**Background**

A courier wants to deliver parcels across university campuses without a van. It needs a sidewalk delivery robot: a wheeled locker with five doors that drives itself to the customer, who opens one door by phone. We are a small sheet-metal workshop with two fitters, and there is no money for moulds or dies.

**Goals**

- Carry 30 kg in five separately locked compartments. One takes a 400 x 300 x 300 mm parcel, the others at least 300 x 200 x 120 mm.
- Drive at 5 km/h or more, for five hours on a charge, drawing 150 W on average.
- Climb an 8 % ramp fully loaded, and hold there without power.
- Keep driving when one front wheel mounts a 20 mm step.
- Turn round on a path 4 m wide.
- Let one person change the battery on the path, and exchange the computing electronics within 15 minutes.

**Constraints**

- Volume: 40 a year. Aim for a build cost below 12,000 euros, navigation sensors excluded.
- At most 1,300 mm long, 650 mm wide and 1,300 mm high, and 90 kg empty.
- Stand safely on a 10° side slope with the rated load.
- From full speed, stop within 2 m down a wet 8 % ramp. If the robot touches somebody while creeping at 0.25 m/s, no hard part may reach them.
- Locked doors stay locked without power, and resist a 300 N pull by hand.
- Outdoor use in rain, spray and dust.
- 24 V supply, to suit the courier's chargers.
- The courier supplies the navigation sensors: a lidar 103 mm across and 72 mm high, with a 1/4-20 UNC thread and two dowel holes 88.9 mm apart, which needs a clear view ahead; and two satellite antennas 150 mm across with 5/8-11 UNC threads, at least 500 mm apart.

**Design reasoning**

**What the ramp and the path ask for**

I size the running gear for 120 kg: the 90 kg limit plus 30 kg of parcels, or 1,177 N. An 8 % ramp takes 94 N and rolling about 35 N. On a 230 mm tyre that is 129 x 0.115 = 15 N m at the axle. The track is 430 mm and the wheelbase 720 mm.

**One driven axle and steered front wheels**

Skid steering needs no linkage. But if all four tyres slide sideways at a friction of 0.7, turning takes 0.7 x 1,177 x 0.36 = 297 N m, or 690 N of push on each side. That is more than the 412 N that its tyres can grip, so they would spin and wear. Two hub motors with castors avoid this, but need two drivers and two holding brakes.

I choose a bought mobility-scooter transaxle with a differential. Its 350 W motor and 22:1 gears give 22 N m steadily, 50 N m at peak, and 136 rpm, which is 5.9 km/h. The 4 N m spring brake on the motor becomes 88 N m at the axle, against 11 N m to hold on the ramp. It also suits the cost aim, as do bought split rims and solid tyres.

The half-shafts carry the wheels overhung. At twice the static load, 682 N x 72 mm gives 49 N m, or about 100 MPa in the 17 mm shaft. On the right the two bearings stand only 27 mm apart, so the outer one carries about 1.2 kN steadily. A 17 x 35 x 10 mm bearing, rated at about 6 kN, lasts some 80,000 km at that; the axle's maker has yet to confirm the shaft.

**Keeping both driven wheels down**

With a rigid front axle, a step under one wheel unloads a rear wheel, and the open differential then loses its drive. So the front axle is a 50 x 30 mm steel tube that rocks on a central pin. It moves 5 mm before it meets the rim of a buffer 85 mm out. That is 3.4°, or 25 mm across the track.

The price is side stability. Until a buffer is met, the robot stands on a triangle. With the loaded centre of mass estimated at 303 mm ahead of the rear axle and 457 mm up, a rear wheel lifts at atan(125/409) = 17.0°.

**Steering that survives a kerb**

A gearmotor on the rocking beam turns a 70 mm crank, so rocking doesn't steer. A drag link and a tie rod turn the wheels 35° inside and 27° outside. Scrubbing at rest takes about 248 N x 0.7 x 55 mm = 9.5 N m at each kingpin, or 18 N m at the crank at full lock. The motor gives 20 N m. A friction limiter slips at 30 N m, before a kerb blow reaches the gears, which stand 44 N m. The position sensor reads the crank itself, so a slip loses no angle.

**Steel below, aluminium above**

The chassis is welded from 25 x 25 x 2 mm steel tube. At twice the static load, each front rail takes 69 N m where it leaves the frame, about 60 MPa. Each side rail takes 99 N m at its front mount bolt, where the holes raise the stress to about 135 MPa, against a yield of 235; fatigue there is still to be worked out.

A body of folded sheet alone would lose its stiff sides to five doors. A welded cage of 20 mm aluminium tube carries the compartments instead, and thin skins are riveted on. It holds about 13 m of tube; the same sections in steel would add over 7 kg, much of it high up. Six rubber mounts carry the body.

The dividers stand 40 mm off centre, which gives two compartment depths from one folded piece. Four doors are alike, and a fifth opens the larger front bay. The latches sit on the fixed walls, so no wire crosses a hinge. They open on a pulse and stay locked without power.

**Sheet, tube and a little printing**

At 40 a year, the laser, press brake and saw make nearly everything. Most sheet is 5052 aluminium, 1.5 to 3 mm thick, with 2 mm inside bends on most pieces. Tubes get crush sleeves wherever a bolt clamps them. Knuckles, pins and spacers are milled or turned. Only the tail shroud and wheel-arch mouldings need free shapes. They are printed in PA12, because 200 pieces a year of three shapes won't repay moulds.

**A soft front and tail**

Only the rear tyres brake, so the controller slows from 3 m before an obstacle and creeps within 1 m. A bought safety edge, 620 mm wide, gives 70 mm. I estimate 37 to 62 mm to stop from creeping. An edge only as wide as the 430 mm track would leave the outer 35 mm of each front tyre uncovered, and about 75 mm at full lock, and swept ends would give less. So this one reaches past the turned tyres and ends square. Ultrasonic sensors watch beside it.

A second such edge closes the tail, where hard anti-tip rollers would otherwise lead when the robot creeps back from a pressed edge. It hangs on two plates under the rear member and stands 95 mm behind the rollers, high enough for them to touch the ground first if the robot tips back.

**Battery, electronics and leads**

Five hours at 150 W take 750 Wh. The 24 V, 40 Ah pack holds 960 Wh. It lies low between the axles and leaves through a locked side hatch of 214 x 280 mm, which also hides the hand releases for latches and brake.

Computer, receiver, router, converter and both circuit boards share one box. It slides onto two guide pins and two docking connectors, where all its leads part. Its fan moves about 25 m³/h, which warms by some 8 K in taking up 65 W. The antennas' leads drop between the centre posts; those of the lidar and the nose run back under the front floor.

**Order of building**

Weld, drill and coat the frame, then fit the front axle, steering, transaxle, battery pan and wheels. Build the body separately: mounts, dock, rear walls and the lower floor with its latches and doors, then the other floors and latches, the skins, the other doors, nose and roof. Lower it onto the frame and fit six nuts from below. Slide in the tested electronics box, close the lower rear panel, and put in the battery through the hatch.

For service, the box comes out behind that panel after two screws. Each latch is changed from inside its compartment.

**Check against the brief**

- Size: met, at 1,243 x 620 x 1,176 mm of 1,300 x 650 x 1,300. The navigation receiver counts by the encoder inside the left rear wheel, because one on the hub would stand 55 mm outside the tyre, exposed to knocks and able to touch somebody first.
- Mass: to be weighed. The planning figure is my sum of the pieces with cables, 81 kg, still under 90.
- Payload: 12, 8 and 10 kg on the three floors make 30 kg; to be load-tested.
- Parcels: met. The shallowest compartment leaves about 365 x 258 x 126 mm clear of its striker, against 300 x 200 x 120, and the front one about 444 x 368 x 364 mm, against 400 x 300 x 300.
- Speed: met, 5.9 km/h at rated motor speed, where 5 is asked.
- Ramp: met by calculation, 15 N m of 22 to climb and 11 of 88 to hold.
- Step: met by calculation. The axle rocks freely over 25 mm, and a front wheel needs 248 N x 65/95 = 170 N of push to mount 20 mm, against 435 N at peak torque.
- Turning: met by calculation, 2 x √(1.53² + 0.97²) = 3.6 m over the front corners, on a path of 4.
- Side slope: met by estimate when evenly loaded, 17.0° against 10°; uneven loading to be tested.
- Stopping: to be tested. I estimate 1.8 m down the wet ramp, with little in hand. Limiting the speed to 5 km/h would cut that to about 1.3 m.
- Soft contact: missed at the ends of the edges in a turn. At full lock the front end swings about 50 mm sideways while the robot stops, whether it creeps forward or back, and there the rail and beam behind the rubber end hard. The outer end of an edge also runs on further than the middle of the rear axle, 62 x 1.53/1.22 = 78 mm, which is more than the 70 it gives. Before release I have to work out how far the controller may steer while it creeps, and soft caps for the sideways travel that is left; the model has no such caps. Straight ahead and behind, the edges are wider than all else on the robot and give 70 mm against the 62 of a stop; to be tested across their whole width. But after 62 mm the stop button on the nose is only 4 mm behind the edge's face, so it must be recessed.
- Running time and draw: not shown. The pack would last 6.4 hours at 150 W, but the listed electrics and brake coil take about 110 W, and rolling at 5 km/h takes 35 N x 1.39 m/s = 49 W before losses. For nonstop driving, the coil's or the computer's draw must come down.
- Supply: met, 24 V.
- Door pull: to be tested. Pulled at its free edge, the door puts 320 N on the striker, and leverage puts more than that on the nearer of its two screws. The latch holds 1,500 N.
- Rain and dust: to be tested. Doors, hatch and roof close on foam.
- Battery and electronics changes: to be timed.
- Sensors: met. The lidar stands at the roof's front edge and the antennas 615 mm apart, at least 500 being asked.
- Cost: not costed; the parts and hours must be priced against the 12,000 euros. The bought axle and wheels, the repeated doors and the absence of moulds serve it.

design.py (build123d, millimetres) builds the pieces and their assembly, and ends with product, the parts list, where each made piece names the folder of its shop programs. Its other words: bodies: what moves as one, the first standing still; joins: how the copies of a body hold; joints: a tree, each at 0 in the pose drawn; stops: copies that meet at the end of a range; loops: pins that close a linkage; couples: gears, screws, belts and cables; rolls: how it runs on the floor; cables: drawn only; order: each copy with the way it comes from, and how far; show: about six seconds of the product at work; along: threaded on before the wire is fixed; bends: pressed aside as the other moves; carries: the load of its use; yearly: how many are made in a year; spec: the ratings, loads, sizes and flows of such a product; drives: what moves each axis; tools: tool points with their payload; unit: two parts of one bought reducer or screw. Part 1 of 6:

FILE: design.py
"""Campus parcel robot: a five-door locker on a scooter-type chassis with a geared rear axle and linked front steering.

x points to the right, y forward and z up; the origin lies on the floor under the middle of the rear axle.
"""

import math
from functools import cache

from build123d import *


X, Y, Z = Vector(1, 0, 0), Vector(0, 1, 0), Vector(0, 0, 1)
SIDES = (-1, 1)  # left, right
UP = (Align.CENTER, Align.CENTER, Align.MIN)
DOWN = (Align.CENTER, Align.CENTER, Align.MAX)

# ---- Stock and holes
SKIN, PLATE, BRACKET, LUG, BEND_R = 1.5, 2, 3, 6, 2  # sheet thicknesses, inside bend radius
CLEAR = {3: 3.4, 4: 4.5, 5: 5.5, 6: 6.6, 8: 9}  # ISO 273 clearance holes
PITCH = {3: 0.5, 4: 0.7, 5: 0.8, 6: 1, 8: 1.25, 10: 1.5, 12: 1.75}
SLEEVE_OD, SLEEVE_WALL = {6: 10, 8: 12}, 1.5  # crush sleeves keep bolts from flattening the tubes
SLEEVE_HOLE = {bolt: d + 0.5 for bolt, d in SLEEVE_OD.items()}
RIVET_HOLE, CLINCH_HOLE, RIVET_NUT_HOLE, STANDOFF_HOLE, GROMMET_HOLE, GLAND_HOLE = 4.2, 5.4, 7, 4.2, 16, 12.3
PAN_NUT_HOLE = 8.7  # self-clinching nut M6
EDGE_BREAK = 0.3  # chamfer on the cut edges that a hand meets; milled, but left out of the solids
SLIP_GAP = 0.3  # a side, where a folded sheet slides between or over others
FLUSH_RIVET_D, FLUSH_RIVET_HOLE, FLUSH_RIVET_HEAD = 3, 3.1, 5.2  # solid, countersunk at both ends

# ---- Wheels
TYRE_D, TYRE_W, TRACK, WHEELBASE = 230, 70, 430, 720
AXLE_Z = TYRE_D / 2
RIM_D, RIM_SEAT_D, RIM_BORE, RIM_W, RIM_LIP = 134, 120, 108, 62, 4
TYRE_BORE, BEAD_SQUEEZE = RIM_SEAT_D - 1, 1  # the two halves of the rim clamp the tyre's beads
TREAD_GROOVES, TREAD_GROOVE_W, TREAD_DEPTH = (6, 17), 3, 4  # from the tyre's middle; depth under its crown
RIM_SCREW_R, RIM_BOSS_D, RIM_LUG = 44, 22, 6  # behind the spokes
HUB_WASHER = (17, 30, 3)  # ISO 7089, between the shaft's shoulder and the rear hub
WEB_FACE, WEB_T, HUB_D, HUB_BACK = 24, 8, 40, -14  # along the axle, outward from the tyre's middle
WINDOWS, WINDOW_R, WINDOW_W, WINDOW_ARC = 3, 39, 22, 40
HUB_IN, HUB_OUT = TRACK / 2 + HUB_BACK, TRACK / 2 + WEB_FACE
SHAFT_D, KEY_W, KEY_L, KEYWAY_TO = 17, 5, 25, 10.8  # DIN 6885 key 5 x 5
BEARING_BORE, BEARING_D, BEARING_W, HUB_CLEAR_D = 12, 28, 8, 24  # bearing 6001-2RS
BEARING_SEAT_D = BEARING_D - 0.02  # N7; shoulders and the axle nut hold the bearings lengthwise
CAP_GROOVE = (BEARING_D + 1, WEB_FACE - 6, WEB_FACE - 3)  # across, from, to; for the hub cap's barb
BEARING_SPAN = WEB_FACE - WEB_T - HUB_BACK  # over both bearings

# ---- Frame
TUBE, TUBE_WALL, TUBE_R = 25, 2, 3
FRAME_LOW, FRAME_REAR, FRAME_FRONT, RAIL_X = 161, -115, 580, 145
FRAME_Z, FRAME_TOP = FRAME_LOW + TUBE / 2, FRAME_LOW + TUBE
RAIL_IN, RAIL_OUT = RAIL_X - TUBE / 2, RAIL_X + TUBE / 2
MEMBERS_Y = (FRAME_REAR + TUBE / 2, 142.5, FRAME_FRONT - TUBE / 2)
FRONT_RAIL_X, FRONT_RAIL_END = 70, 888  # they carry the bumper beam ahead of the steered tyres
ISOLATORS_Y, ISOLATOR_D, ISOLATOR_H, MOUNT_STUD = (70, 270, 520), 40, 30, 38

# ---- Bumper
BUMPER, BUMPER_CORNER, BUMPER_RAIL, BUMPER_WALL = (620, 40, 85), 10, 8, 3  # at full lock the front tyres reach 290 from the middle; its hollow gives 71; a stop from creep speed takes 37 to 62
BUMPER_Y, BUMPER_Z = FRONT_RAIL_END - TUBE / 2, 100  # middle of its beam, at ankle height
END_PLUG_HEAD, END_PLUG_DEPTH, END_PLUG_WALL, END_PLUG_RIBS, END_PLUG_RIB = 4, 13, 1.6, 4, (1.2, 0.9, 2.8)  # stock plug for tube 25 x 25; height, width and pitch of its ribs
BUMPER_BEAM_HALF = BUMPER[0] / 2 - END_PLUG_HEAD
BUMPER_SCREWS_X, BUMPER_ACCESS, BUMPER_LEAD_X, BUMPER_STUB = (-280, -120, 0, 120, 280), 10, -95, TUBE + 4
TAIL_BEAM_Y, TAIL_BEAM_Z = -172.5, 115  # middle of the tail edge's beam, over the anti-tip rollers and under the shroud

# ---- Transaxle and its hangers
GEAR_LINE, SLOW_STAGE, FAST_STAGE = 30, (8, 36), (5.5, 27)  # slope of the gear train; pitch radii of pinion and wheel
COUNTER_AT, MOTOR_AT = sum(SLOW_STAGE), sum(SLOW_STAGE) + sum(FAST_STAGE)
SLOW_RATIO, FAST_RATIO = SLOW_STAGE[1] / SLOW_STAGE[0], FAST_STAGE[1] / FAST_STAGE[0]
CASE_LEFT, CASE_SPLIT, CASE_RIGHT, DIFF_X = 35, 75, 115, 88
MOTOR_D, MOTOR_TAIL, BRAKE_D, BRAKE_L = 96, -85, 87, 36
AXLE_PAD, PAD_RUBBER, PAD_SQUEEZED, PAD_W = 44, 3, 2.5, 30
AXLE_COLLAR, AXLE_PLAY, AXLE_END = (56, 4), 0.5, RAIL_OUT - 2  # collars between the hangers locate the axle; its ends stop short of the readers
HANGER_L, HANGER_BOLT_Y, HANGER_NOTCH_R = 88, 33, 6.5
HANGER_LOW, HANGER_NOTCH = AXLE_Z - AXLE_PAD / 2 - PAD_SQUEEZED, AXLE_Z + AXLE_PAD / 2 + PAD_SQUEEZED
RING_D, READER_GAP, READER_Y, READER_Z = 41, 1, 14, 151
SHAFT_END = 258

# ---- Anti-tip rollers
ROLLER_D, ROLLER_Y, ROLLER_Z, SLEEVE_D = 60, -145, 72, 10
FORK_GAP, FORK_TOP, FORK_Y, FORK_EYE_R = 26, 112, (-112, -56), 11
FORK_OUT = RAIL_X + FORK_GAP / 2 + BRACKET
TIP_POSTS_Y, TIP_POST_D = (-100, -68), 20

# ---- Front axle and steering
BEAM_W, BEAM_H, BEAM_HALF, ROCK = 30, 50, 115, 4.25
BEAM_TOP = AXLE_Z + BEAM_H / 2
KINGPIN_X, PIN_D, BUSH_D, BUSH_FLANGE, LUG_LAP = 160, 12, 14, 1, 25
PIN_GRIP, PIN_WASHER, PIN_FLOAT = BEAM_H + 2 * LUG, (8.4, 24, 2), 0.4  # ISO 7093 thrust washers
PIN_SHIM = (8.1, 14, 1)  # DIN 988; each side is made up from rings of 0.1 to 1, to leave 0.1 to 0.2 in the welded fork
PIN_L, PIN_SHANK_D, PIN_BORE = BEAM_H - 2 * (PIN_WASHER[2] + PIN_SHIM[2]), PIN_D - 0.02, 8.2  # an M8 bolt at 20 N m clamps lugs, shims, washers and pin solid
BOSS_L = PIN_L - 2 * BUSH_FLANGE - PIN_FLOAT
BOSS_D, KNUCKLE, STUB_D, STUB_SPIGOT_D, STUB_SPIGOT_L = 24, 25, 16, 10, 3
ARM_L, ARM_ANGLE, ARM_Z, EYE_R = 82, 18, 128, 11  # the trapezoid gives 35 degrees inside and 27 outside
ARM_DX, ARM_DY = ARM_L * math.sin(math.radians(ARM_ANGLE)), ARM_L * math.cos(math.radians(ARM_ANGLE))
BALL_W, ROD_SPACER, ROD_D, ROD_INSET, ROD_END_L = 12, 4, 8, 23, 36  # M8 rod ends, ISO 12240-4
LINK_HOLE, ROD_THREAD = 8.1, 24
DRAG_Z, TIE_Z = (ARM_Z + s * (LUG / 2 + ROD_SPACER + BALL_W / 2) for s in (1, -1))
CRANK_L, CRANK_T, CRANK_EYE_R, CRANK_SPACER, STEER = 70, 6, 24, (14, 17), 35
CRANK_Z = DRAG_Z + BALL_W / 2 + CRANK_SPACER[1]
SLIP_D, SLIP_L, SLIP_SEAT_D, SLIP_FLANGE, SLIP_NUT, SLIP_SET_Z = 45, 33, 35, 11, (42, 13), 6  # set to 30 N m: a kerb blow slips the crank and spares the gears
SLIP_Z = CRANK_Z - SLIP_FLANGE
MAGNET_ARM_W, MAGNET_ARM_EYE_R, MAGNET_ARM_STEP, MAGNET_ARM_SCREWS = 12, 10, 27, (36, 46)  # the encoder reads the crank, so a slip loses no angle
MAGNET, MAGNET_FIT, MAGNET_SPIGOT_L, MAGNET_ARM_PLAY = (6, 2), 0.04, 3, 0.5  # the arm's spigot runs in the slip hub's bore, under the shaft's end
SENSOR_H, SENSOR_PEG, AIR_GAP = 7, (6, TUBE_WALL), 1.5  # the encoder allows a gap of 0.5 to 3, and 0.25 off its axis
MAGNET_Z = BEAM_TOP + SENSOR_H + AIR_GAP
GEARHEAD_D, STEER_SHAFT_D, STEER_KEYWAY_TO, STEER_BOSS_D, STEER_PCD, STEER_MOTOR_L = 60, 16, 10.3, 40, 52, 154
STEER_SHAFT_Z, STEER_SHOULDER_D = SLIP_Z + MAGNET_SPIGOT_L, 20  # the slip hub stops on the shaft's shoulder
MOTOR_POST_X, MOTOR_POST_D, MOTOR_POST_H, MOTOR_POST_TAP, MOTOR_PLATE_T = 38, 16, 47, (6, 22), 4
FITTED_D, FITTED_L, FITTED_THREAD, FITTED_SEAT = 8, 10, 11, 7  # ISO 7379 shoulder screws dowel the motor plate to its posts; depth of their reamed seats
STEER_FACE_Z = BEAM_TOP + MOTOR_POST_H + MOTOR_PLATE_T
SENSOR_EAR_X, STOP_X, STOP_OUT = 18, 105, 8  # the stop screws are set to 37 degrees
BUFFER_D, BUFFER_GAP = 30, 5  # the axle rocks freely over a 25 mm step, and then meets its buffers
BUFFER_H = FRAME_LOW - BEAM_TOP - BUFFER_GAP
CRANK_PIN = Vector(0, WHEELBASE - CRANK_L, DRAG_Z)
DRAG_PIN = Vector(ARM_DX - KINGPIN_X, WHEELBASE - ARM_DY, DRAG_Z)
TIE_PINS = [Vector(s * (KINGPIN_X - ARM_DX), WHEELBASE - ARM_DY, TIE_Z) for s in SIDES]
DRAG_L, TIE_L = (round((b - a).length - 2 * ROD_INSET) for a, b in ((CRANK_PIN, DRAG_PIN), TIE_PINS))

# ---- Battery pan
PAN_Y, PAN_LOW, PAN_HALF, PAN_BOLTS_Y, PAN_TAB_W = (158, 552), 88, RAIL_IN - 1.5, (200, 440), 40
PAN_FLOOR = PAN_LOW + SKIN
BATTERY, BATTERY_PAD, BATTERY_GAP = (236, 165, 135), (150, 20, 3), 2  # the sponge pads are squeezed to the gap
BATTERY_Y = 437.5  # behind the side hatch, through which it is lifted out
BATTERY_STOP_Y, BATTERY_STOP_H, BATTERY_LEDGE = BATTERY[1] / 2 + BATTERY_GAP, 60, 21  # from the battery's middle
STRAP_X, STRAP_W, STRAP_BOLT_Y = -40, 40, BATTERY_STOP_Y + 13

# ---- Cage
CAGE, CAGE_WALL, CAGE_R, CENTRE_POST_W, FRONT_SILL_H = 20, 1.5, 1.5, 40, 30
CAGE_X, CAGE_TOP = 190, 996  # its outer faces
POST_X, CAGE_IN = CAGE_X - CAGE / 2, CAGE_X - CAGE
CAGE_LOW = FRAME_TOP + ISOLATOR_H + CAGE
REAR_Y, MID_Y, STEP_Y, FRONT_Y = -116, 305, 560, 800  # middles of the posts
REAR_BAY = (REAR_Y + CAGE / 2, MID_Y - CENTRE_POST_W / 2)
FRONT_BAY = (MID_Y + CENTRE_POST_W / 2, FRONT_Y - CAGE / 2)
SILL_Z, SHELF_Z, FRONT_SILL_Z, REAR_HEAD_Z = 436, 716, 610, CAGE_TOP - SKIN  # upper faces of the rails
CELL_H, TALL_CELL_H = SHELF_Z - CAGE - SILL_Z, CAGE_TOP - CAGE - FRONT_SILL_Z
CELLS_Z, TALL_CELL_Z = (SILL_Z + CELL_H / 2, SHELF_Z + CELL_H / 2), FRONT_SILL_Z + TALL_CELL_H / 2
CROSS_RIVETS_X, REAR_FLOOR_RIVETS_Y, FRONT_FLOOR_RIVETS_Y = (-120, 0, 120), (-60, 90, 240), (380, 560, 740)
LOW_RIVETS_Z, STEP_RIVETS_Z, HIGH_RIVETS_Z, DECK_RIVETS_Z = (300, 390), (300, 390, 540), (780, 930), (280, 360)
WALL_RIVET_Z, TALL_WALL_RIVET_Z, HINGE_RIVETS_Z = 90, 140, (-110, 0, 110)  # from the middle of a compartment
SEAM_RIVET_Y, STRIP_RIVET_Z = 10, 585
DIVIDER_X, DIVIDER_RIVET_X, FLOOR_LIP = 40, 54, 19

# ---- Skins
SIDE_X, GAP = CAGE_X + SKIN, 3
ROOF_Z, ROOF_LIP, ROOF_HOLE, CORNER_RELIEF, GASKET = 1000, 13, 6, 0.5, 3
REAR_FACE, REAR_SEAM_Z, TAIL_Y, TAIL_Z, SKIRT_Z = -148, 412, -166, 232, 122
TAIL_L = math.hypot(REAR_FACE - TAIL_Y, REAR_SEAM_Z - TAIL_Z)
TAIL_LEAN = math.degrees(math.atan2(REAR_FACE - TAIL_Y, REAR_SEAM_Z - TAIL_Z))
TAIL_SCREWS, TAIL_SCREW_IN = (25, 140), 12.5  # down the panel, in from its face
ARCH_R, FLARE_R, FLARE_W, FLARE_WALL, FLARE_SCREW_R = 152, 188, 32, 3, 169
REAR_FLARE, FRONT_FLARE = (3, 134), (136, 177)  # degrees from straight ahead, over the top
REAR_FLARE_SCREWS, FRONT_FLARE_SCREWS = (-55, 0, 55), (-11, 11)  # degrees from the flare's middle
SCOOP_Y, SCOOP_DEPTH, SCOOP_TOP, SLIT = (590, 670), 12, 570, 2
HATCH_AT, HATCH, HATCH_R, HATCH_LAP = (BATTERY_Y, 415), (214, 280), 12, 13  # opening to battery, fuses and hand releases on the right side
LOCK_D, LOCK_FLATS, LOCK_L, LOCK_CAM, LOCK_TURN, LOCK_IN = 19, 16, 25, (45, 16, 2), 90, 22  # cam locks, in from the opening's edges
LOCK_GRIP = LOCK_L + 0.2
HATCH_X, LOCK_Y = CAGE_IN + LOCK_GRIP, HATCH[0] / 2 - LOCK_IN  # the cams bear behind the posts
SIDE_STOP_AT = (750, 515)  # second stop button on the right side, as (y, z)
NOSE_Y, NOSE_HALF, NOSE_LOW = 868, 145, 225
NOSE_SCREW_X, NOSE_SCREW_DROP, NOSE_LIP, DECK_Z, DECK_RIVETS_Y = 90, 14, 24, 400, (700, 800)
NOSE_LEDGES_Z = (CAGE_TOP - CAGE, FRONT_SILL_Z - CAGE, DECK_Z)
SHROUD_Z, SHROUD_WALL, SHROUD_SCREW_X = 229, 3, 90  # level of its widest line
SHROUD_RIM = TAIL_Z - 12  # leaves the body's tail 10 of travel on its isolators
SHROUD_ROWS = ((0, 340, 100, 80), (15, 332, 97, 78), (30, 306, 88, 72), (40, 256, 72, 60), (45, 170, 48, 40))  # back from the frame, width, depth, corner

# ---- Doors; sizes from the hinge's axis, x inward and y toward the latch
HINGE_X, HINGE_OFF, KNUCKLE_R, DOOR_OPEN = CAGE_X + 3, 4, 3, 105
REAR_HINGE_Y, FRONT_HINGE_Y = REAR_Y - CAGE / 2 - HINGE_OFF, FRONT_Y + CAGE / 2 + HINGE_OFF
REAR_LIP = REAR_HINGE_Y - REAR_FACE - 7  # the rear panel's side flanges end short of the hinges
DOOR_L, TALL_DOOR_L = MID_Y - GAP / 2 - REAR_HINGE_Y, FRONT_HINGE_Y - MID_Y - GAP / 2
DOOR_LAP, SEAL_W, HINGE_L = 8.5, 8, 256
DOOR_H, TALL_DOOR_H = CELL_H + 2 * DOOR_LAP, TALL_CELL_H + 2 * DOOR_LAP
POST_LAP = (CENTRE_POST_W - GAP) / 2
STIFFENER_L, STIFFENER_W, STIFFENER_H, STIFFENER_FOOT = 380, 80, 14, 16
TALL_STIFFENER_L = STIFFENER_L + TALL_DOOR_L - DOOR_L  # each runs from the latch to the hinge's post
LATCH, LATCH_FROM, LATCH_SCREWS, LATCH_PLUG, LATCH_PULL = (58, 16, 73), 24, ((36, -27), (72, 27)), (70, -20), (52, -20)
LATCH_LEAD_HOLE, LATCH_STUB = 10, 8  # for the lead and the release cable
HOOK_PIVOT, HOOK_LIFT, STRIKER_TIP, STRIKER_W = (72, -1), 10, 42, 12  # the pivot lies on the tooth's side of the striker, so a pull draws the hook in
STRIKER_FOOT, STRIKER_SCREWS, SHIM = (42, 30), ((-4, 10), (-26, 10)), 1  # shims of 0 to 2 mm set the latch's bite and the seal's squeeze
CROWN = PLATE / 2 + STIFFENER_H
LATCH_BACK = POST_LAP + SKIN + PLATE + LATCH[1] / 2  # from the door's free edge to the middle of the latch
LEAF_RIVETS = [(9.5, z) for z in (-105, -35, 35, 105)]
CHECK_X, CHECK_PIVOT, CHECK_PIN, CHECK_DROP, CHECK_W = HINGE_X - POST_X, 130, 200, 5, 18  # a slotted arm under the upper rail stops the open door
CHECK_PIN_D, CHECK_RIVET_D, CHECK_PLAY = 7, 6, 0.3
CHECK_LUG_L, CHECK_LUG_H = 110, 64  # its leg reaches down toward the stiffener, and takes two rows of three spot welds
CHECK_REACH = round((Vector(CHECK_X, CHECK_PIVOT).rotate(Axis.Z, DOOR_OPEN) - Vector(CHECK_X, CHECK_PIN)).length, 1)
RELEASE_X, RELEASE_Z, RELEASE_PITCH, RELEASE_RIVETS_Z, RELEASE_TAIL = 153, 440, 24, (450, 520), 8  # the latches' hand releases, behind the locked hatch
FREEWHEEL_AT, FREEWHEEL_RIVETS_Z = (132, 522, 500), (480, 520)  # the brake's hand release, behind the same hatch and above the battery's way out

# ---- Roof gear
ANTENNA_X, ANTENNAS_Y, ANTENNA_D, ANTENNA_H = -95, (-5, 610), 150, 72
ANTENNA_THREAD, ANTENNA_PITCH = 15.875, 2.309  # 5/8-11 UNC survey thread
FOOT_D, FOOT_H, FOOT_PCD, MAST_D, MAST_L = 116, 30, 50, 22, 74
ANTENNA_PLUG, ANTENNA_ENTRY = (42, 8), (66, 50)  # socket and roof gland, from the mast
LIDAR_Y, LIDAR_D, LIDAR_H, LIDAR_DOWEL_Y = 818, 103, 72, 44.45
LIDAR_BASE, LIDAR_BASE_R, LIDAR_BEVEL = (150, 110, 22), 30, 2
LIDAR_SCREWS, LIDAR_HOLE, LIDAR_COUNTERBORE, DOWEL_HOLE = (116, 68), 6.8, (12, 12), 3.98
O_RING, O_RING_GROOVE = (95, 2), (2.6, 1.5)  # bore and cord; width and depth
IMU, IMU_POCKET, IMU_SCREW, ROOF_PLUG = (36, 36, 10), (46, 46, 14), (8, 13), (32, 8)

# ---- Fittings on the nose as (x, z)
CAMERA_AT, SCREEN_AT, SPEAKER_AT, MODEM_AT, STOP_AT = (0, 925), (0, 800), (-85, 680), (0, 680), (85, 680)
KEY_AT, CHARGE_AT, FANS_AT, SONAR_X, SONAR_Z = (85, 540), (-85, 540), ((-60, 465), (60, 465)), 60, 300
CAMERA_SCREWS, SCREEN_SCREWS, SPEAKER_SCREWS, FAN_SCREWS, FILTER_T = 116, (176, 108), 76, 71.5, 5
FACET_SONAR_X, BAFFLE_RIVETS_Z = 162, (730, 860)

# ---- Electronics
TRAY_HALF, TRAY_Y, TRAY_WALL, DAMPERS_Y, DAMPER_D, DAMPER_H = 159, (-81, 260), 128, (-92, 320), 20, 25
RUNNER_IN, RUNNER_H, RUNNER_Z, RUNNER_X = 12, 30, CAGE_LOW + DAMPER_H, TRAY_HALF + 1  # in from the dampers; the box slides between the runners' uprights
TRAY_LOW = RUNNER_Z + BRACKET
TRAY_TOP, TRAY_RIM = TRAY_LOW + PLATE, TRAY_LOW + TRAY_WALL
LID_Z, LID_SKIRTS, LID_SCREWS = TRAY_RIM + GASKET - 1, (20, 10), [(y, TRAY_RIM - 9) for y in (0, 200)]  # its underside; skirts at the sides and the ends
HANDLE_W, HANDLE_H, RUNNER_HOLE = 36, 24, 7.5
PLUG, PLUG_WINDOW, PLUG_NOSE, PLUG_SCREWS, PLUG_Z = (146, 58, 10), (112, 36), (108, 32), (130, 32), 354  # cut-out of a 24-pole heavy connector
DOCK_GAP, DOCK_TOP, DOCK_CHEEK, DOCK_LIP, DOCK_WINDOW = 2 * PLUG[2] + 1, 390, 40, 20, (256, 318)  # the window lets air through; its width and upper edge
DOCK_Y = TRAY_Y[1] + DOCK_GAP
GUIDE_X, GUIDE_Z, GUIDE_D, GUIDE_L, GUIDE_HOLE, GUIDE_BODY_D, GUIDE_TAP = 142, 300, 8, 18, 8.5, 12, (6, 14)  # the pins enter before the contacts, and hold the box's front down
INLET, INLET_Z, INLET_PITCH, INLET_FILTER = (116, 5), 298, 9, (256, 50)
TRAY_FAN_AT = (-48, 345)  # behind the computer's fins; about 25 m3/h through both filters keep the box's 65 W within 9 K of the air that it draws
BOARD, BOARD_R, BOARD_SCREWS, BOARD_LIFT = (140, 80, 1.6), 3, (130, 70), 8
CONTROLLER_AT, LOCK_BOARD_AT = (-76, 208), (76, 208)
FIELD_PLUGS = [(-49 + 14 * k, 33) for k in range(8)]
POWER_PLUG, BUS_PLUGS = (-44, -33), ((26, -33), (44, -33))
EDGE_PLUG, HOLD_PLUG, TAIL_PLUG, PULSE_PLUG = (58, 4), (40, 4), (-28, 4), (-62, 4)  # on the vehicle controller only
PLUGS_X, PLUG_ROW = (CONTROLLER_AT[0], LOCK_BOARD_AT[0]), 9  # two rows of contacts, below and above the middle
UNITS = {  # middle, size, mounting holes, number of sockets
    "Computer": ((-48, 27, TRAY_TOP), (170, 130, 55), ((-70, -50), (70, -50), (-70, 50), (70, 50)), 7),
    "Navigation receiver": ((88, -3, TRAY_TOP), (90, 120, 40), ((-35, -50), (35, 50)), 6),
    "Router": ((-70, 130, TRAY_TOP), (100, 70, 26), ((-40, -25), (40, 25)), 4),
    "Converter": ((70, 130, TRAY_TOP), (110, 70, 30), ((-45, -25), (45, 25)), 7),
    "Traction driver": ((-55, 203, PAN_FLOOR), (140, 76, 45), ((-60, -28), (60, 28)), 6),
    "Steering driver": ((75, 203, PAN_FLOOR), (66, 70, 26), ((-25, -27), (25, 27)), 4),
    "Contactor": ((-64, 296, PAN_FLOOR), (120, 60, 50), ((-50, -20), (50, 20)), 8),
    "Fuse box": ((64, 296, PAN_FLOOR), (120, 60, 38), ((-50, -20), (50, 20)), 8),
}
SOCKET_H, SOCKET_IN = 8, 12


# ======== Modelling helpers


def place(point, z=Z, x=None):
    """A place with its z axis along z."""
    return Plane(origin=point, z_dir=z, x_dir=x).location


def polar(radius, degrees):
    return radius * math.cos(math.radians(degrees)), radius * math.sin(math.radians(degrees))


def corners(width, height):
    return [(i * width / 2, j * height / 2) for i in SIDES for j in SIDES]


def drill(points, normal, d, depth=None):
    """Holes in the part being built: right through, or depth deep."""
    with Locations(*[place(p, normal) for p in points]):
        Hole(d / 2, depth)


def round_bar(d, start, end, at=(0, 0), mode=Mode.ADD):
    """A cylinder along z in the part being built."""
    with Locations((*at, start)):
        Cylinder(d / 2, end - start, align=UP, mode=mode)


def block(xs, ys, zs, mode=Mode.ADD):
    """A box between two values on each axis, in the part being built."""
    with Locations(tuple(sum(v) / 2 for v in (xs, ys, zs))):
        Box(*(abs(b - a) for a, b in (xs, ys, zs)), mode=mode)


def outline(points, plane=Plane.XY):
    """A face with these corners."""
    return plane * Face(Wire.make_polygon([Vector(*p) for p in points]))


def half_section(points):
    """The (radius, z) section of a turned piece."""
    return outline(points, Plane.XZ)


def stepped(start, *steps, bore=0):
    """The section of a shaft. Each step is (diameter, z at its end, chamfer at its start, chamfer at its end)."""
    points, z = [(bore / 2, start)], start
    for d, end, first, last in steps:
        points += [(d / 2 - first, z), (d / 2, z + first), (d / 2, end - last), (d / 2 - last, end)]
        z = end
    return half_section(list(dict.fromkeys([*points, (bore / 2, z)])))


def box_tube(plane, w, h, wall, r, start, end):
    """A length of rectangular tube along the plane's normal, in the part being built."""
    with BuildSketch(plane.offset(start)) as section:
        RectangleRounded(w, h, r)
        if r > wall:
            RectangleRounded(w - 2 * wall, h - 2 * wall, r - wall, mode=Mode.SUBTRACT)
        else:
            Rectangle(w - 2 * wall, h - 2 * wall, mode=Mode.SUBTRACT)
    extrude(section.sketch, end - start, dir=plane.z_dir)


ALONG_X, ALONG_Y, ALONG_Z = Plane.YZ, Plane((0, 0, 0), -X, Y), Plane.XY


def folded(points, t, r=BEND_R, plane=Plane.XY):
    """The section of a sheet whose middle line runs through the points, bent to the inside radius r."""
    points = [Vector(*p) for p in points]
    ways = [(b - a).normalized() for a, b in zip(points, points[1:])]
    edges = []
    for side in (t / 2, -t / 2):
        last = points[0] + Z.cross(ways[0]) * side
        for corner, a, b in zip(points[1:], ways, ways[1:]):
            back = (r + t / 2) * math.tan(math.radians(a.get_angle(b)) / 2)
            begin, end = corner - a * back + Z.cross(a) * side, corner + b * back + Z.cross(b) * side
            edges += [Edge.make_line(last, begin), Edge.make_tangent_arc(begin, a, end)]
            last = end
        edges.append(Edge.make_line(last, points[-1] + Z.cross(ways[-1]) * side))
    edges += [Edge.make_line(p + Z.cross(w) * t / 2, p - Z.cross(w) * t / 2) for p, w in ((points[0], ways[0]), (points[-1], ways[-1]))]
    return plane * Face(Wire.combine(edges)[0])


def flange(start, end, out, up, height, t, r=BEND_R):
    """Bends a flange on the part being built. The edge start to end lies on the face that it folds toward; height is measured outside."""
    start, end = Vector(*start), Vector(*end)
    plane = Plane(origin=start, x_dir=out, z_dir=out.cross(up))
    section = folded([(-t, -t / 2), (r + t / 2, -t / 2), (r + t / 2, height - t)], t, r, plane)
    extrude(section, (end - start).length, dir=(end - start).normalized())


def link_outline(a, radius_a, b, radius_b):
    """Two eyes and the bar between them, in the sketch being built."""
    a, b = Vector(*a), Vector(*b)
    way = (b - a).normalized()
    lean = (radius_a - radius_b) / (b - a).length
    left, right = (way * lean + Z.cross(way) * s * math.sqrt(1 - lean**2) for s in (1, -1))
    Polygon(a + right * radius_a, b + right * radius_b, b + left * radius_b, a + left * radius_a, align=None)
    for centre, radius in ((a, radius_a), (b, radius_b)):
        with Locations(centre):
            Circle(radius)


# ======== Places that several pieces share

RAIL_BOLTS_Y = (*TIP_POSTS_Y, -HANGER_BOLT_Y, HANGER_BOLT_Y, *ISOLATORS_Y)
TAIL_PLACE = Location((0, REAR_FACE, REAR_SEAM_Z), (-TAIL_LEAN, 0, 0))
TAIL_SCREW_POINTS = [tuple((TAIL_PLACE * Location((0, TAIL_SCREW_IN, -s))).position)[1:] for s in TAIL_SCREWS]
REAR_SKIN_RIVETS = [(y, z) for y in (REAR_Y, MID_Y - SEAM_RIVET_Y) for z in LOW_RIVETS_Z]
FRONT_SKIN_RIVETS = [(y, z) for y in (MID_Y + SEAM_RIVET_Y, STEP_Y) for z in STEP_RIVETS_Z] + [(FRONT_Y, STRIP_RIVET_Z)]
HIGH_SKIN_RIVETS = [(y, z) for y in (MID_Y + SEAM_RIVET_Y, FRONT_Y) for z in HIGH_RIVETS_Z]
SCOOP_RIVETS = [(y, DECK_Z - NOSE_SCREW_DROP) for y in DECK_RIVETS_Y]
ROOF_SCREWS = [(s * POST_X, y) for s in SIDES for y in (*REAR_FLOOR_RIVETS_Y[::2], *FRONT_FLOOR_RIVETS_Y[::2])]
NOSE_SCREWS = [(s * NOSE_SCREW_X, z - NOSE_SCREW_DROP) for z in NOSE_LEDGES_Z for s in SIDES]
FOOT_SCREWS = [polar(FOOT_PCD / 2, 45 + 90 * k) for k in range(4)]
STEER_SCREWS = [polar(STEER_PCD / 2, 45 + 90 * k) for k in range(4)]
RIM_SCREWS = [polar(RIM_SCREW_R, 360 * (k + 0.5) / WINDOWS) for k in range(WINDOWS)]
RELEASES_Z = [RELEASE_Z + RELEASE_PITCH * k for k in range(5)]
IMU_SCREWS = [(-ROOF_PLUG[0] + s * IMU_SCREW[0], s * IMU_SCREW[1]) for s in SIDES]
DECK_GROMMETS = [(-SONAR_X, SONAR_Z), (SONAR_X, SONAR_Z), (0, DECK_Z - 28)]
BULKHEAD_GROMMET = (ANTENNA_X + ANTENNA_ENTRY[0] + 15, CELL_H / 2 - 20)
PARTITION_GROMMET = (ANTENNA_X + ANTENNA_ENTRY[0], TALL_CELL_H / 2 - 20)


def flare_screws(axle_y, span, angles):
    return [(axle_y + dy, AXLE_Z + dz) for dy, dz in (polar(FLARE_SCREW_R, sum(span) / 2 + a) for a in angles)]


REAR_FLARE_POINTS, FRONT_FLARE_POINTS = flare_screws(0, REAR_FLARE, REAR_FLARE_SCREWS), flare_screws(WHEELBASE, FRONT_FLARE, FRONT_FLARE_SCREWS)


def unit_screws(*names):
    return [(UNITS[n][0][0] + dx, UNITS[n][0][1] + dy) for n in names for dx, dy in UNITS[n][2]]


TRAY_UNITS, PAN_UNITS = list(UNITS)[:4], list(UNITS)[4:]
BOARD_POSTS = [(x + dx, y + dy) for x, y in (CONTROLLER_AT, LOCK_BOARD_AT) for dx, dy in corners(*BOARD_SCREWS)]


# ======== Frame


def sleeved_holes(places, normal, bolt, tube=TUBE, along=Y, off=Vector()):
    """Bolt holes through a tube; the wall toward normal is opened for a crush sleeve."""
    points = [along * at + off for at in places]
    drill(points, normal, CLEAR[bolt])
    drill([p + normal * tube / 2 for p in points], normal, SLEEVE_HOLE[bolt], 2 * TUBE_WALL)


def crush_sleeve(bolt, length):
    with BuildPart() as sleeve:
        with BuildSketch():
            Circle(SLEEVE_OD[bolt] / 2)
            Circle(SLEEVE_OD[bolt] / 2 - SLEEVE_WALL, mode=Mode.SUBTRACT)
        extrude(amount=-length)
    return sleeve.part


def make_frame_sleeve():
    return crush_sleeve(8, TUBE - TUBE_WALL)


def make_small_frame_sleeve():
    return crush_sleeve(6, TUBE - TUBE_WALL)


def make_side_rail():
    with BuildPart() as rail:
        box_tube(ALONG_Y, TUBE, TUBE, TUBE_WALL, TUBE_R, FRAME_REAR, FRAME_FRONT)
        sleeved_holes(RAIL_BOLTS_Y, Z, 8)
        sleeved_holes(PAN_BOLTS_Y, Z, 6)
    return rail.part


def make_cross_member():
    with BuildPart() as member:
        box_tube(ALONG_X, TUBE, TUBE, TUBE_WALL, TUBE_R, -RAIL_IN, RAIL_IN)
        drill([(0, 0, -TUBE / 2)], Z, 4, 2 * TUBE_WALL)  # vents the weld, and drains
    return member.part


def make_rear_member():
    with BuildPart() as member:
        box_tube(ALONG_X, TUBE, TUBE, TUBE_WALL, TUBE_R, -RAIL_IN, RAIL_IN)
        sleeved_holes((-SHROUD_SCREW_X, SHROUD_SCREW_X), Y, 6, along=X)
    return member.part


def make_front_rail():
    with BuildPart() as rail:
        box_tube(ALONG_Y, TUBE, TUBE, TUBE_WALL, TUBE_R, FRAME_FRONT - WHEELBASE, FRONT_RAIL_END - WHEELBASE)
        sleeved_holes([0], Z, 8)
    return rail.part


def make_bumper_post():
    with BuildPart() as post:
        box_tube(ALONG_Z, TUBE, TUBE, TUBE_WALL, TUBE_R, BUMPER_Z + TUBE / 2, FRAME_LOW)
        drill([(0, -TUBE / 2, BUMPER_Z + TUBE)], Y, 4, 2 * TUBE_WALL)  # vents the weld
    return post.part


def make_bumper_beam():
    """Backs the safety edge from end to end; its screws are driven through the rear wall, and plugs cover its sawn ends."""
    with BuildPart() as beam:
        box_tube(ALONG_X, TUBE, TUBE, TUBE_WALL, TUBE_R, -BUMPER_BEAM_HALF, BUMPER_BEAM_HALF)
        drill([(x, 0, 0) for x in BUMPER_SCREWS_X], Y, CLEAR[4])
        drill([(x, -TUBE / 2, 0) for x in BUMPER_SCREWS_X], Y, BUMPER_ACCESS, 2 * TUBE_WALL)
        drill([(BUMPER_LEAD_X, 0, 0)], Y, 8)
    return beam.part


def make_tail_hanger():
    """A plate from the rear member down and back to the tail edge's beam, under the shroud."""
    low, high, back = TAIL_BEAM_Z - TUBE / 2 + 1, TAIL_BEAM_Z + TUBE / 2 - 1, TAIL_BEAM_Y + TUBE / 2
    rear, front = FRAME_REAR + 2, FRAME_REAR + TUBE - 2
    with BuildPart() as hanger:
        extrude(outline([(back, low), (front - 12, low), (front, low + 12), (front, FRAME_LOW), (rear, FRAME_LOW), (rear, high), (back, high)], Plane.YZ), LUG / 2, both=True)
    return hanger.part


def make_pivot_hanger():
    """A yoke under the front rails; the steering crank swings through its notch."""
    top, notch = FRAME_LOW - AXLE_Z, BEAM_H / 2 - 3
    half = [(20, -20), (FRONT_RAIL_X + 9, top - 16), (FRONT_RAIL_X + 9, top), (FRONT_RAIL_X - 14, top), (38, notch)]
    with BuildPart() as hanger:
        with BuildSketch() as plate:
            Polygon(*half, *[(-x, y) for x, y in reversed(half)], align=None)
            fillet(plate.vertices().filter_by(lambda v: v.Y < top - 1), 10)
            Circle(LINK_HOLE / 2, mode=Mode.SUBTRACT)
        extrude(amount=LUG)
    return hanger.part


def make_axle_hanger():
    height, notch = FRAME_LOW - HANGER_LOW, HANGER_NOTCH - HANGER_LOW
    with BuildPart() as hanger:
        with BuildSketch() as side:
            Rectangle(HANGER_L, height, align=(Align.CENTER, Align.MIN))
            RectangleRounded(AXLE_PAD + 0.4, 2 * notch, HANGER_NOTCH_R, mode=Mode.SUBTRACT)
            chamfer(side.vertices().group_by(Axis.Y)[0].sort_by(Axis.X)[1:3], 1)
        extrude(amount=TUBE)
        drill([(s * HANGER_BOLT_Y, 0, TUBE / 2) for s in SIDES], Y, CLEAR[8])
        drill([(s * READER_Y, READER_Z - HANGER_LOW, TUBE) for s in SIDES], Z, 3, 9)
    return hanger.part


def make_axle_cap():
    with BuildPart() as cap:
        with BuildSketch():
            RectangleRounded(TUBE, HANGER_L, 4)
        extrude(amount=LUG)
        drill([(0, s * HANGER_BOLT_Y, 0) for s in SIDES], Z, CLEAR[8])
    return cap.part


def make_axle_pad():
    with BuildPart() as pad:
        with BuildSketch():
            RectangleRounded(TUBE - 4, PAD_W, 2)
        extrude(amount=PAD_RUBBER)
    return pad.part


def make_battery_pan():
    """Drops in between the rails and hangs on them by four tabs."""
    half, rear, front = PAN_HALF - SKIN - BEND_R, PAN_Y[0] + SKIN + BEND_R, PAN_Y[1] - SKIN - BEND_R
    wall = FRAME_TOP - BEND_R - PAN_LOW
    with BuildPart() as pan:
        block((-half, half), (rear, front), (0, SKIN))
        for s, y in zip(SIDES, (rear, front)):
            flange((s * half, rear, SKIN), (s * half, front, SKIN), X * s, Z, wall, SKIN)
            flange((-half, y, SKIN), (half, y, SKIN), Y * s, Z, FRAME_LOW - PAN_LOW, SKIN)
            for tab in PAN_BOLTS_Y:
                flange((s * PAN_HALF, tab - PAN_TAB_W / 2, wall), (s * PAN_HALF, tab + PAN_TAB_W / 2, wall), Z, X * s, RAIL_OUT - PAN_HALF + SKIN, SKIN)
        drill([(s * RAIL_X, y, wall) for s in SIDES for y in PAN_BOLTS_Y], Z, CLEAR[6] + 1)
        drill([(*p, 0) for p in unit_screws(*PAN_UNITS)], Z, CLEAR[4])
    return pan.part


def make_battery_stop():
    """One end of the battery's cradle: a channel with a cheek at each side. Origin under the face toward the battery."""
    inset, half, cheek = SKIN + BEND_R, BATTERY_PAD[0] / 2 + 20, BATTERY[0] / 2 + 1 - BEND_R
    with BuildPart() as stop:
        block((-cheek, cheek), (0, SKIN), (inset, BATTERY_STOP_H - inset))
        for s, z in zip(SIDES, (inset, BATTERY_STOP_H - inset)):
            flange((-half, SKIN, z), (half, SKIN, z), Z * s, Y, BATTERY_LEDGE, SKIN)
            flange((s * cheek, 0, inset), (s * cheek, 0, BATTERY_STOP_H - inset), X * s, -Y, BATTERY_LEDGE, SKIN)
        drill([(s * STRAP_X, STRAP_BOLT_Y - BATTERY_STOP_Y, BATTERY_STOP_H) for s in SIDES], Z, PAN_NUT_HOLE, 2 * SKIN)
    return stop.part


def make_battery_pad():
    with BuildPart() as pad:
        with BuildSketch():
            RectangleRounded(*BATTERY_PAD[:2], 2)
        extrude(amount=BATTERY_PAD[2])
    return pad.part


def make_battery_strap():
    """A top hat from one stop's ledge to the other's."""
    top, leg, low = BATTERY[2] + BATTERY_GAP - BATTERY_STOP_H + SKIN / 2, BATTERY_STOP_Y + SKIN / 2, SKIN / 2
    half = [(BATTERY_STOP_Y + BATTERY_LEDGE, low), (leg, low), (leg, top)]
    with BuildPart() as strap:
        extrude(folded([*half, *[(-y, z) for y, z in reversed(half)]], SKIN, plane=Plane.YZ), STRAP_W / 2, both=True)
        drill([(0, s * STRAP_BOLT_Y, 0) for s in SIDES], Z, CLEAR[6] + 1)
    return strap.part


def make_shroud():
    """The rounded tail cover, open at the top; it stands on the rear cross member."""
    with BuildPart() as shroud:
        for wall, mode in ((0, Mode.ADD), (SHROUD_WALL, Mode.SUBTRACT)):
            for k, (back, width, depth, corner) in enumerate(SHROUD_ROWS):
                lean = k / (len(SHROUD_ROWS) - 1)  # the wall turns from upright to facing back
                inset = wall * (1 - 0.7 * lean**2)
                with BuildSketch(Plane.XZ.offset(back - wall * lean - wall * (k == 0))):
                    RectangleRounded(width - 2 * inset, 2 * (depth - inset), corner - inset)
            loft(mode=mode)
        split(bisect_by=Plane.XY.offset(SHROUD_RIM - SHROUD_Z), keep=Keep.BOTTOM)
        for s in SIDES:
            with BuildSketch(Plane.XZ):
                with Locations((s * SHROUD_SCREW_X, FRAME_Z - SHROUD_Z)):
                    Circle(7)
            extrude(amount=SHROUD_ROWS[3][0] - 1)
        drill([(s * SHROUD_SCREW_X, 0, FRAME_Z - SHROUD_Z) for s in SIDES], Y, 6, 14)  # for M5 inserts
    return shroud.part


# ======== Wheel spacers and anti-tip rollers


def bush_body(d, bore, length):
    """A plain turned sleeve, in the part being built."""
    revolve(stepped(0, (d, length, 0.4, 0.4), bore=bore), Axis.Z)


def make_bearing_spacer():
    with BuildPart() as spacer:
        bush_body(16, BEARING_BORE + 0.2, BEARING_SPAN - 2 * BEARING_W)
    return spacer.part


def make_anti_tip_post():
    with BuildPart() as post:
        bush_body(TIP_POST_D, CLEAR[8], FRAME_LOW - FORK_TOP)
    return post.part


def make_roller_sleeve():
    with BuildPart() as sleeve:
        bush_body(SLEEVE_D - 0.1, 6.2, FORK_GAP)
    return sleeve.part


def make_anti_tip_fork():
    """Origin: the roller's axis."""
    top, half, rear, front = FORK_TOP - ROLLER_Z, FORK_GAP / 2 + BRACKET / 2, *(y - ROLLER_Y for y in FORK_Y)
    knee = top - 12
    with BuildPart() as fork:
        extrude(folded([(-half, knee), (-half, top - BRACKET / 2), (half, top - BRACKET / 2), (half, knee)], BRACKET, BRACKET, Plane.XZ.offset(-rear)), front - rear, dir=Y)
        with BuildSketch(Plane.YZ.offset(FORK_GAP / 2), Plane.YZ.offset(-FORK_GAP / 2 - BRACKET)):
            Polygon((rear, knee), polar(FORK_EYE_R, 130), polar(FORK_EYE_R, -75), (front, knee - 14), (front, knee), align=None)
            Circle(FORK_EYE_R)
            Circle(CLEAR[6] / 2, mode=Mode.SUBTRACT)
        extrude(amount=BRACKET, dir=X)
        drill([(0, y - ROLLER_Y, top) for y in TIP_POSTS_Y], Z, CLEAR[8], 2 * BRACKET)
    return fork.part


# ======== Front axle and steering


def make_axle_beam():
    with BuildPart() as beam:
        box_tube(ALONG_X, BEAM_W, BEAM_H, TUBE_WALL, TUBE_R, -BEAM_HALF, BEAM_HALF)
        drill([(0, 0, 0)], Y, BOSS_D + 0.2)
        sleeved_holes((-STOP_X, STOP_X), Y, 6, BEAM_W, X, Z * (ARM_Z - AXLE_Z))
        drill([(s * SENSOR_EAR_X, 0, BEAM_H / 2) for s in SIDES], Z, 2.3, 2 * TUBE_WALL)  # for 2.9 tapping screws
        drill([(0, 0, BEAM_H / 2)], Z, SENSOR_PEG[0], 2 * TUBE_WALL)  # centres the encoder between the posts' seats
        drill([(s * MOTOR_POST_X, 0, BEAM_H / 2) for s in SIDES], Z, 8, 2 * TUBE_WALL)
    return beam.part


def make_beam_sleeve():
    return crush_sleeve(6, BEAM_W - TUBE_WALL)


def make_pivot_boss():
    with BuildPart() as boss:
        bush_body(BOSS_D, BUSH_D, BOSS_L)
        chamfer(boss.edges().filter_by(GeomType.CIRCLE).group_by(SortBy.RADIUS)[0], BUSH_FLANGE)
    return boss.part


def make_motor_post():
    with BuildPart() as post:
        revolve(stepped(-TUBE_WALL, (7.8, 0, 0.4, 0), (MOTOR_POST_D, MOTOR_POST_H, 0.4, 0.4)), Axis.Z)
        drill([(0, 0, MOTOR_POST_H)], Z, *MOTOR_POST_TAP)
        seat, r = MOTOR_POST_H - FITTED_SEAT, FITTED_D / 2
        revolve(half_section([(0, seat - 0.6 * r), (r, seat), (r, MOTOR_POST_H), (0, MOTOR_POST_H)]), Axis.Z, mode=Mode.SUBTRACT)
    return post.part


def make_kingpin_lug():
    with BuildPart() as lug:
        with BuildSketch():
            Rectangle(KINGPIN_X - BEAM_HALF + LUG_LAP, BEAM_W - 2 * TUBE_R, align=(Align.MAX, Align.CENTER))
            Circle(BEAM_W / 2 - TUBE_R)
            Circle(LINK_HOLE / 2, mode=Mode.SUBTRACT)
        extrude(amount=LUG)
    return lug.part


def make_knuckle():
    with BuildPart() as knuckle:
        Box(KNUCKLE, KNUCKLE, BOSS_L)
        drill([(0, 0, 0)], Z, BUSH_D)
        chamfer(knuckle.edges().filter_by(GeomType.CIRCLE), BUSH_FLANGE)
        drill([(KNUCKLE / 2, 0, 0)], X, STUB_SPIGOT_D, STUB_SPIGOT_L)
    return knuckle.part


def make_stub_axle():
    shoulder = HUB_IN - KINGPIN_X - KNUCKLE / 2
    seat = shoulder + BEARING_SPAN - 1
    with BuildPart() as stub:
        revolve(stepped(0.5 - STUB_SPIGOT_L, (STUB_SPIGOT_D - 0.1, 0, 0.4, 0), (STUB_D, shoulder, 0.4, 0.4), (BEARING_BORE - 0.01, seat, 0, 0.5), (7.8, seat + 3, 0, 0), (10, seat + 15, 0, 1)), Axis.Z)
    return stub.part


def make_steering_arm():
    """Origin: the kingpin's axis; drawn for the left side."""
    with BuildPart() as arm:
        with BuildSketch():
            link_outline((0, 0), EYE_R, (ARM_DX, -ARM_DY), EYE_R)
            Polygon((-KNUCKLE / 2, -KNUCKLE / 2), (0, -2 * KNUCKLE), (KNUCKLE / 2, -KNUCKLE / 2), align=None)
            Rectangle(2 * KNUCKLE, KNUCKLE, mode=Mode.SUBTRACT)
        extrude(amount=LUG / 2, both=True)
        drill([(ARM_DX, -ARM_DY, 0)], Z, LINK_HOLE)
    return arm.part


def make_kingpin():
    """A hollow pin, also the beam's pivot; its length alone sets the end float."""
    with BuildPart() as pin:
        bush_body(PIN_SHANK_D, PIN_BORE, PIN_L)
    return pin.part

def make_motor_plate():
    """Its bore pilots the gearbox, and two fitted screws dowel it to the posts."""
    with BuildPart() as plate:
        with BuildSketch():
            for s in SIDES:
                link_outline((0, 0), GEARHEAD_D / 2 + 4, (s * MOTOR_POST_X, 0), 10)
        extrude(amount=MOTOR_PLATE_T)
        drill([(0, 0, 0)], Z, STEER_BOSS_D)
        drill([(*p, 0) for p in STEER_SCREWS], Z, CLEAR[5])
        drill([(s * MOTOR_POST_X, 0, 0) for s in SIDES], Z, FITTED_D)
    return plate.part


def make_crank():
    """A flat plate between the slip hub's linings."""
    with BuildPart() as crank:
        with BuildSketch():
            link_outline((0, 0), CRANK_EYE_R, (-CRANK_L, 0), EYE_R)
        extrude(amount=CRANK_T)
        drill([(0, 0, 0)], Z, SLIP_SEAT_D + 0.2)
        drill([(-CRANK_L, 0, 0)], Z, LINK_HOLE)
        drill([(-r, 0, 0) for r in MAGNET_ARM_SCREWS], Z, 4)
    return crank.part


def make_crank_spacer():
    with BuildPart() as spacer:
        bush_body(CRANK_SPACER[0], ROD_D + 0.2, CRANK_SPACER[1])
    return spacer.part


def make_magnet_arm():
    """Reaches from the crank's underside to below the slip hub, whose bore centres its spigot and the magnet's pocket."""
    low, web, (d, depth) = MAGNET_Z - CRANK_Z, -SLIP_FLANGE - MAGNET_ARM_PLAY, MAGNET
    with BuildPart() as arm:
        with BuildSketch(Plane.XY.offset(low)):
            link_outline((0, 0), MAGNET_ARM_EYE_R, (-MAGNET_ARM_SCREWS[1], 0), MAGNET_ARM_W / 2)
        extrude(amount=-low)
        block((-MAGNET_ARM_STEP, SLIP_D), (-SLIP_D, SLIP_D), (web, 0), Mode.SUBTRACT)
        revolve(stepped(web, (STEER_SHAFT_D - MAGNET_FIT, web + MAGNET_SPIGOT_L, 0, 0.4)), Axis.Z)
        drill([(0, 0, low)], -Z, d + MAGNET_FIT, depth)
        drill([(-r, 0, 0) for r in MAGNET_ARM_SCREWS], Z, CLEAR[4])
    return arm.part


def link_rod(length):
    with BuildPart() as rod:
        revolve(stepped(0, (ROD_D, length, 0.6, 0.6)), Axis.Z)  # M8 at both ends
    return rod.part


def make_tie_rod():
    return link_rod(TIE_L)


def make_drag_link():
    return link_rod(DRAG_L)


def make_rod_spacer():
    with BuildPart() as spacer:
        bush_body(12, ROD_D + 0.2, ROD_SPACER)
    return spacer.part


# ======== Cage; its holes are drilled once it is welded, from the sheets that they hold


def cage_tube(plane, start, end, width=CAGE):
    box_tube(plane, CAGE, width, CAGE_WALL, CAGE_R, start, end)


def rivet_holes(points, normal, d=RIVET_HOLE):
    """Holes in one wall of a cage tube."""
    drill(points, normal, d, 2 * CAGE_WALL)


def around(middles, offset):
    return [z + s * offset for z in middles for s in SIDES]


def make_base_rail():
    with BuildPart() as rail:
        cage_tube(ALONG_Y, REAR_Y - CAGE / 2, STEP_Y + CAGE / 2)
        sleeved_holes(ISOLATORS_Y, Z, 8, CAGE)
        sleeved_holes(DAMPERS_Y, Z, 6, CAGE)
    return rail.part


def make_cage_sleeve():
    return crush_sleeve(8, CAGE - CAGE_WALL)


def make_small_cage_sleeve():
    return crush_sleeve(6, CAGE - CAGE_WALL)


def make_cross_tube():
    with BuildPart() as tube:
        cage_tube(ALONG_X, -CAGE_IN, CAGE_IN)
        rivet_holes([(x, 0, -CAGE / 2) for x in CROSS_RIVETS_X], Z)
    return tube.part


def make_rear_post():
    with BuildPart() as post:
        cage_tube(ALONG_Z, CAGE_LOW, CAGE_TOP)
        drill([(0, 0, z) for z in LOW_RIVETS_Z], X, RIVET_HOLE)
        rivet_holes([(0, -CAGE / 2, z + dz) for z in CELLS_Z for dz in HINGE_RIVETS_Z], Y)
        rivet_holes([(0, CAGE / 2, z) for z in around(CELLS_Z, WALL_RIVET_Z)], Y)
    return post.part


def centre_post(high_rivets, front_rivets=()):
    with BuildPart() as post:
        cage_tube(ALONG_Z, CAGE_LOW, CAGE_TOP, CENTRE_POST_W)
        drill([(0, -SEAM_RIVET_Y, z) for z in LOW_RIVETS_Z] + [(0, SEAM_RIVET_Y, z) for z in (*STEP_RIVETS_Z, *high_rivets)], X, RIVET_HOLE)
        rivet_holes([(0, -CENTRE_POST_W / 2, z) for z in around(CELLS_Z, WALL_RIVET_Z)], Y)
        rivet_holes([(0, CENTRE_POST_W / 2, z) for z in (*around([TALL_CELL_Z], TALL_WALL_RIVET_Z), *front_rivets)], Y)
    return post.part


def make_left_centre_post():
    return centre_post(HIGH_RIVETS_Z)


def make_right_centre_post():
    """The tall door seals on it, so its upper part has no holes for skin rivets."""
    return centre_post((), RELEASE_RIVETS_Z)


def make_step_post():
    with BuildPart() as post:
        cage_tube(ALONG_Z, CAGE_LOW, FRONT_SILL_Z - FRONT_SILL_H)
        drill([(0, 0, z) for z in STEP_RIVETS_Z], X, RIVET_HOLE)
        rivet_holes([(0, CAGE / 2, z) for z in DECK_RIVETS_Z], Y)
        rivet_holes([(0, -CAGE / 2, z) for z in FREEWHEEL_RIVETS_Z], Y)  # used on the right side
    return post.part


def front_post(high_rivets):
    with BuildPart() as post:
        cage_tube(ALONG_Z, SCOOP_TOP + 2 * SLIT, CAGE_TOP)
        drill([(0, 0, z) for z in (STRIP_RIVET_Z, *high_rivets)], X, RIVET_HOLE)
        if not high_rivets:
            rivet_holes([(0, CAGE / 2, TALL_CELL_Z + dz) for dz in HINGE_RIVETS_Z], Y)
            rivet_holes([(-CAGE / 2, 0, z) for z in BAFFLE_RIVETS_Z], X)
        rivet_holes([(0, -CAGE / 2, z) for z in around([TALL_CELL_Z], TALL_WALL_RIVET_Z)], Y)
    return post.part


def make_left_front_post():
    return front_post(HIGH_RIVETS_Z)


def make_right_front_post():
    return front_post(())


def cage_rail(bay, holes, d, height=CAGE, check=None):
    """check: where its underside takes the nut of a door's check pin."""
    with BuildPart() as rail:
        cage_tube(ALONG_Y, *bay, height)
        rivet_holes([(0, y, height / 2) for y in holes], Z, d)
        if check is not None:
            rivet_holes([(0, check, -height / 2)], Z, RIVET_NUT_HOLE)
    return rail.part


def make_shelf_rail():
    return cage_rail(REAR_BAY, REAR_FLOOR_RIVETS_Y, RIVET_HOLE, check=REAR_HINGE_Y + CHECK_PIN)


def make_front_sill():
    """Deeper than the other rails: it carries the nose over the front wheels."""
    return cage_rail(FRONT_BAY, FRONT_FLOOR_RIVETS_Y, RIVET_HOLE, FRONT_SILL_H)


def make_rear_roof_rail():
    return cage_rail(REAR_BAY, REAR_FLOOR_RIVETS_Y[::2], RIVET_NUT_HOLE, check=REAR_HINGE_Y + CHECK_PIN)


def make_front_roof_rail():
    return cage_rail(FRONT_BAY, FRONT_FLOOR_RIVETS_Y[::2], RIVET_NUT_HOLE, check=FRONT_HINGE_Y - CHECK_PIN)


# ======== Compartments


def locker_floor(bay, rivets):
    """Lies on two rails, with a lip turned down at each end."""
    rear, front, lip = bay[0] + SKIN + 0.5, bay[1] - SKIN - 0.5, CAGE_IN - 2
    with BuildPart() as floor:
        block((1 - CAGE_X, CAGE_X - 1), (rear + SKIN + BEND_R, front - SKIN - BEND_R), (0, SKIN))
        for s, y in zip(SIDES, (rear + SKIN + BEND_R, front - SKIN - BEND_R)):
            flange((-lip, y, 0), (lip, y, 0), Y * s, -Z, FLOOR_LIP, SKIN)
        drill([(s * POST_X, y, 0) for s in SIDES for y in rivets], Z, RIVET_HOLE)
    return floor.part


def make_shelf():
    return locker_floor(REAR_BAY, REAR_FLOOR_RIVETS_Y)


def make_front_floor():
    return locker_floor(FRONT_BAY, FRONT_FLOOR_RIVETS_Y)


def locker_wall(height, rivet_z, latches=(), divider=0, grommet=None):
    """A flat wall across the cage; origin in the middle of its rear face."""
    with BuildPart() as wall:
        with BuildSketch(Plane.XZ):
            RectangleRounded(2 * CAGE_X - 2, height - 1, 2)
        extrude(amount=-SKIN)
        drill([(x, 0, z) for x, z in corners(2 * POST_X, 2 * rivet_z)], Y, RIVET_HOLE)
        for s, up in latches:
            drill([(s * (HINGE_X - x), 0, up * z) for x, z in LATCH_SCREWS], Y, CLINCH_HOLE)
            drill([(s * (HINGE_X - x), 0, up * z) for x, z in (LATCH_PLUG, LATCH_PULL)], Y, LATCH_LEAD_HOLE)
        if divider:
            drill([(divider * DIVIDER_RIVET_X, 0, s * rivet_z) for s in SIDES], Y, RIVET_HOLE)
        if grommet:
            drill([(grommet[0], 0, grommet[1])], Y, GROMMET_HOLE)
    return wall.part


def make_back_wall():
    return locker_wall(CELL_H, WALL_RIVET_Z, divider=1)


def make_lower_bulkhead():
    return locker_wall(CELL_H, WALL_RIVET_Z, ((-1, 1), (1, -1)), 1)


def make_upper_bulkhead():
    return locker_wall(CELL_H, WALL_RIVET_Z, ((-1, 1), (1, -1)), -1, BULKHEAD_GROMMET)


def make_centre_partition():
    """Its top flange reaches back under the cross tube, and shuts the cable shaft off from the front compartment."""
    bend, half = (TALL_CELL_H - 1) / 2 - SKIN - BEND_R, CAGE_IN - 2
    with BuildPart() as partition:
        add(locker_wall(TALL_CELL_H, TALL_WALL_RIVET_Z, ((1, 1),), grommet=PARTITION_GROMMET))
        block((-CAGE_X, CAGE_X), (0, SKIN), (bend, TALL_CELL_H), Mode.SUBTRACT)
        flange((-half, 0, bend), (half, 0, bend), Z, -Y, CENTRE_POST_W - CAGE + 6, SKIN)
    return partition.part


def make_front_partition():
    return locker_wall(TALL_CELL_H, TALL_WALL_RIVET_Z)


def make_divider():
    """Stands off centre, which gives compartments of two depths. Its web rises between the shelf's lips to the ceiling."""
    half, tip, top = (REAR_BAY[1] - REAR_BAY[0] - 3 * SKIN) / 2, DIVIDER_RIVET_X + 9, CELL_H / 2 - 2
    web = half - SKIN / 2 - BEND_R - 1
    with BuildPart() as divider:
        extrude(folded([(tip, -half), (DIVIDER_X, -half), (DIVIDER_X, half), (tip, half)], SKIN), top, both=True)
        block((DIVIDER_X - SKIN / 2, DIVIDER_X + SKIN / 2), (-web, web), (top, CELL_H / 2 + CAGE - 1))
        drill([(DIVIDER_RIVET_X, 0, s * WALL_RIVET_Z) for s in SIDES], Y, RIVET_HOLE)
    return divider.part
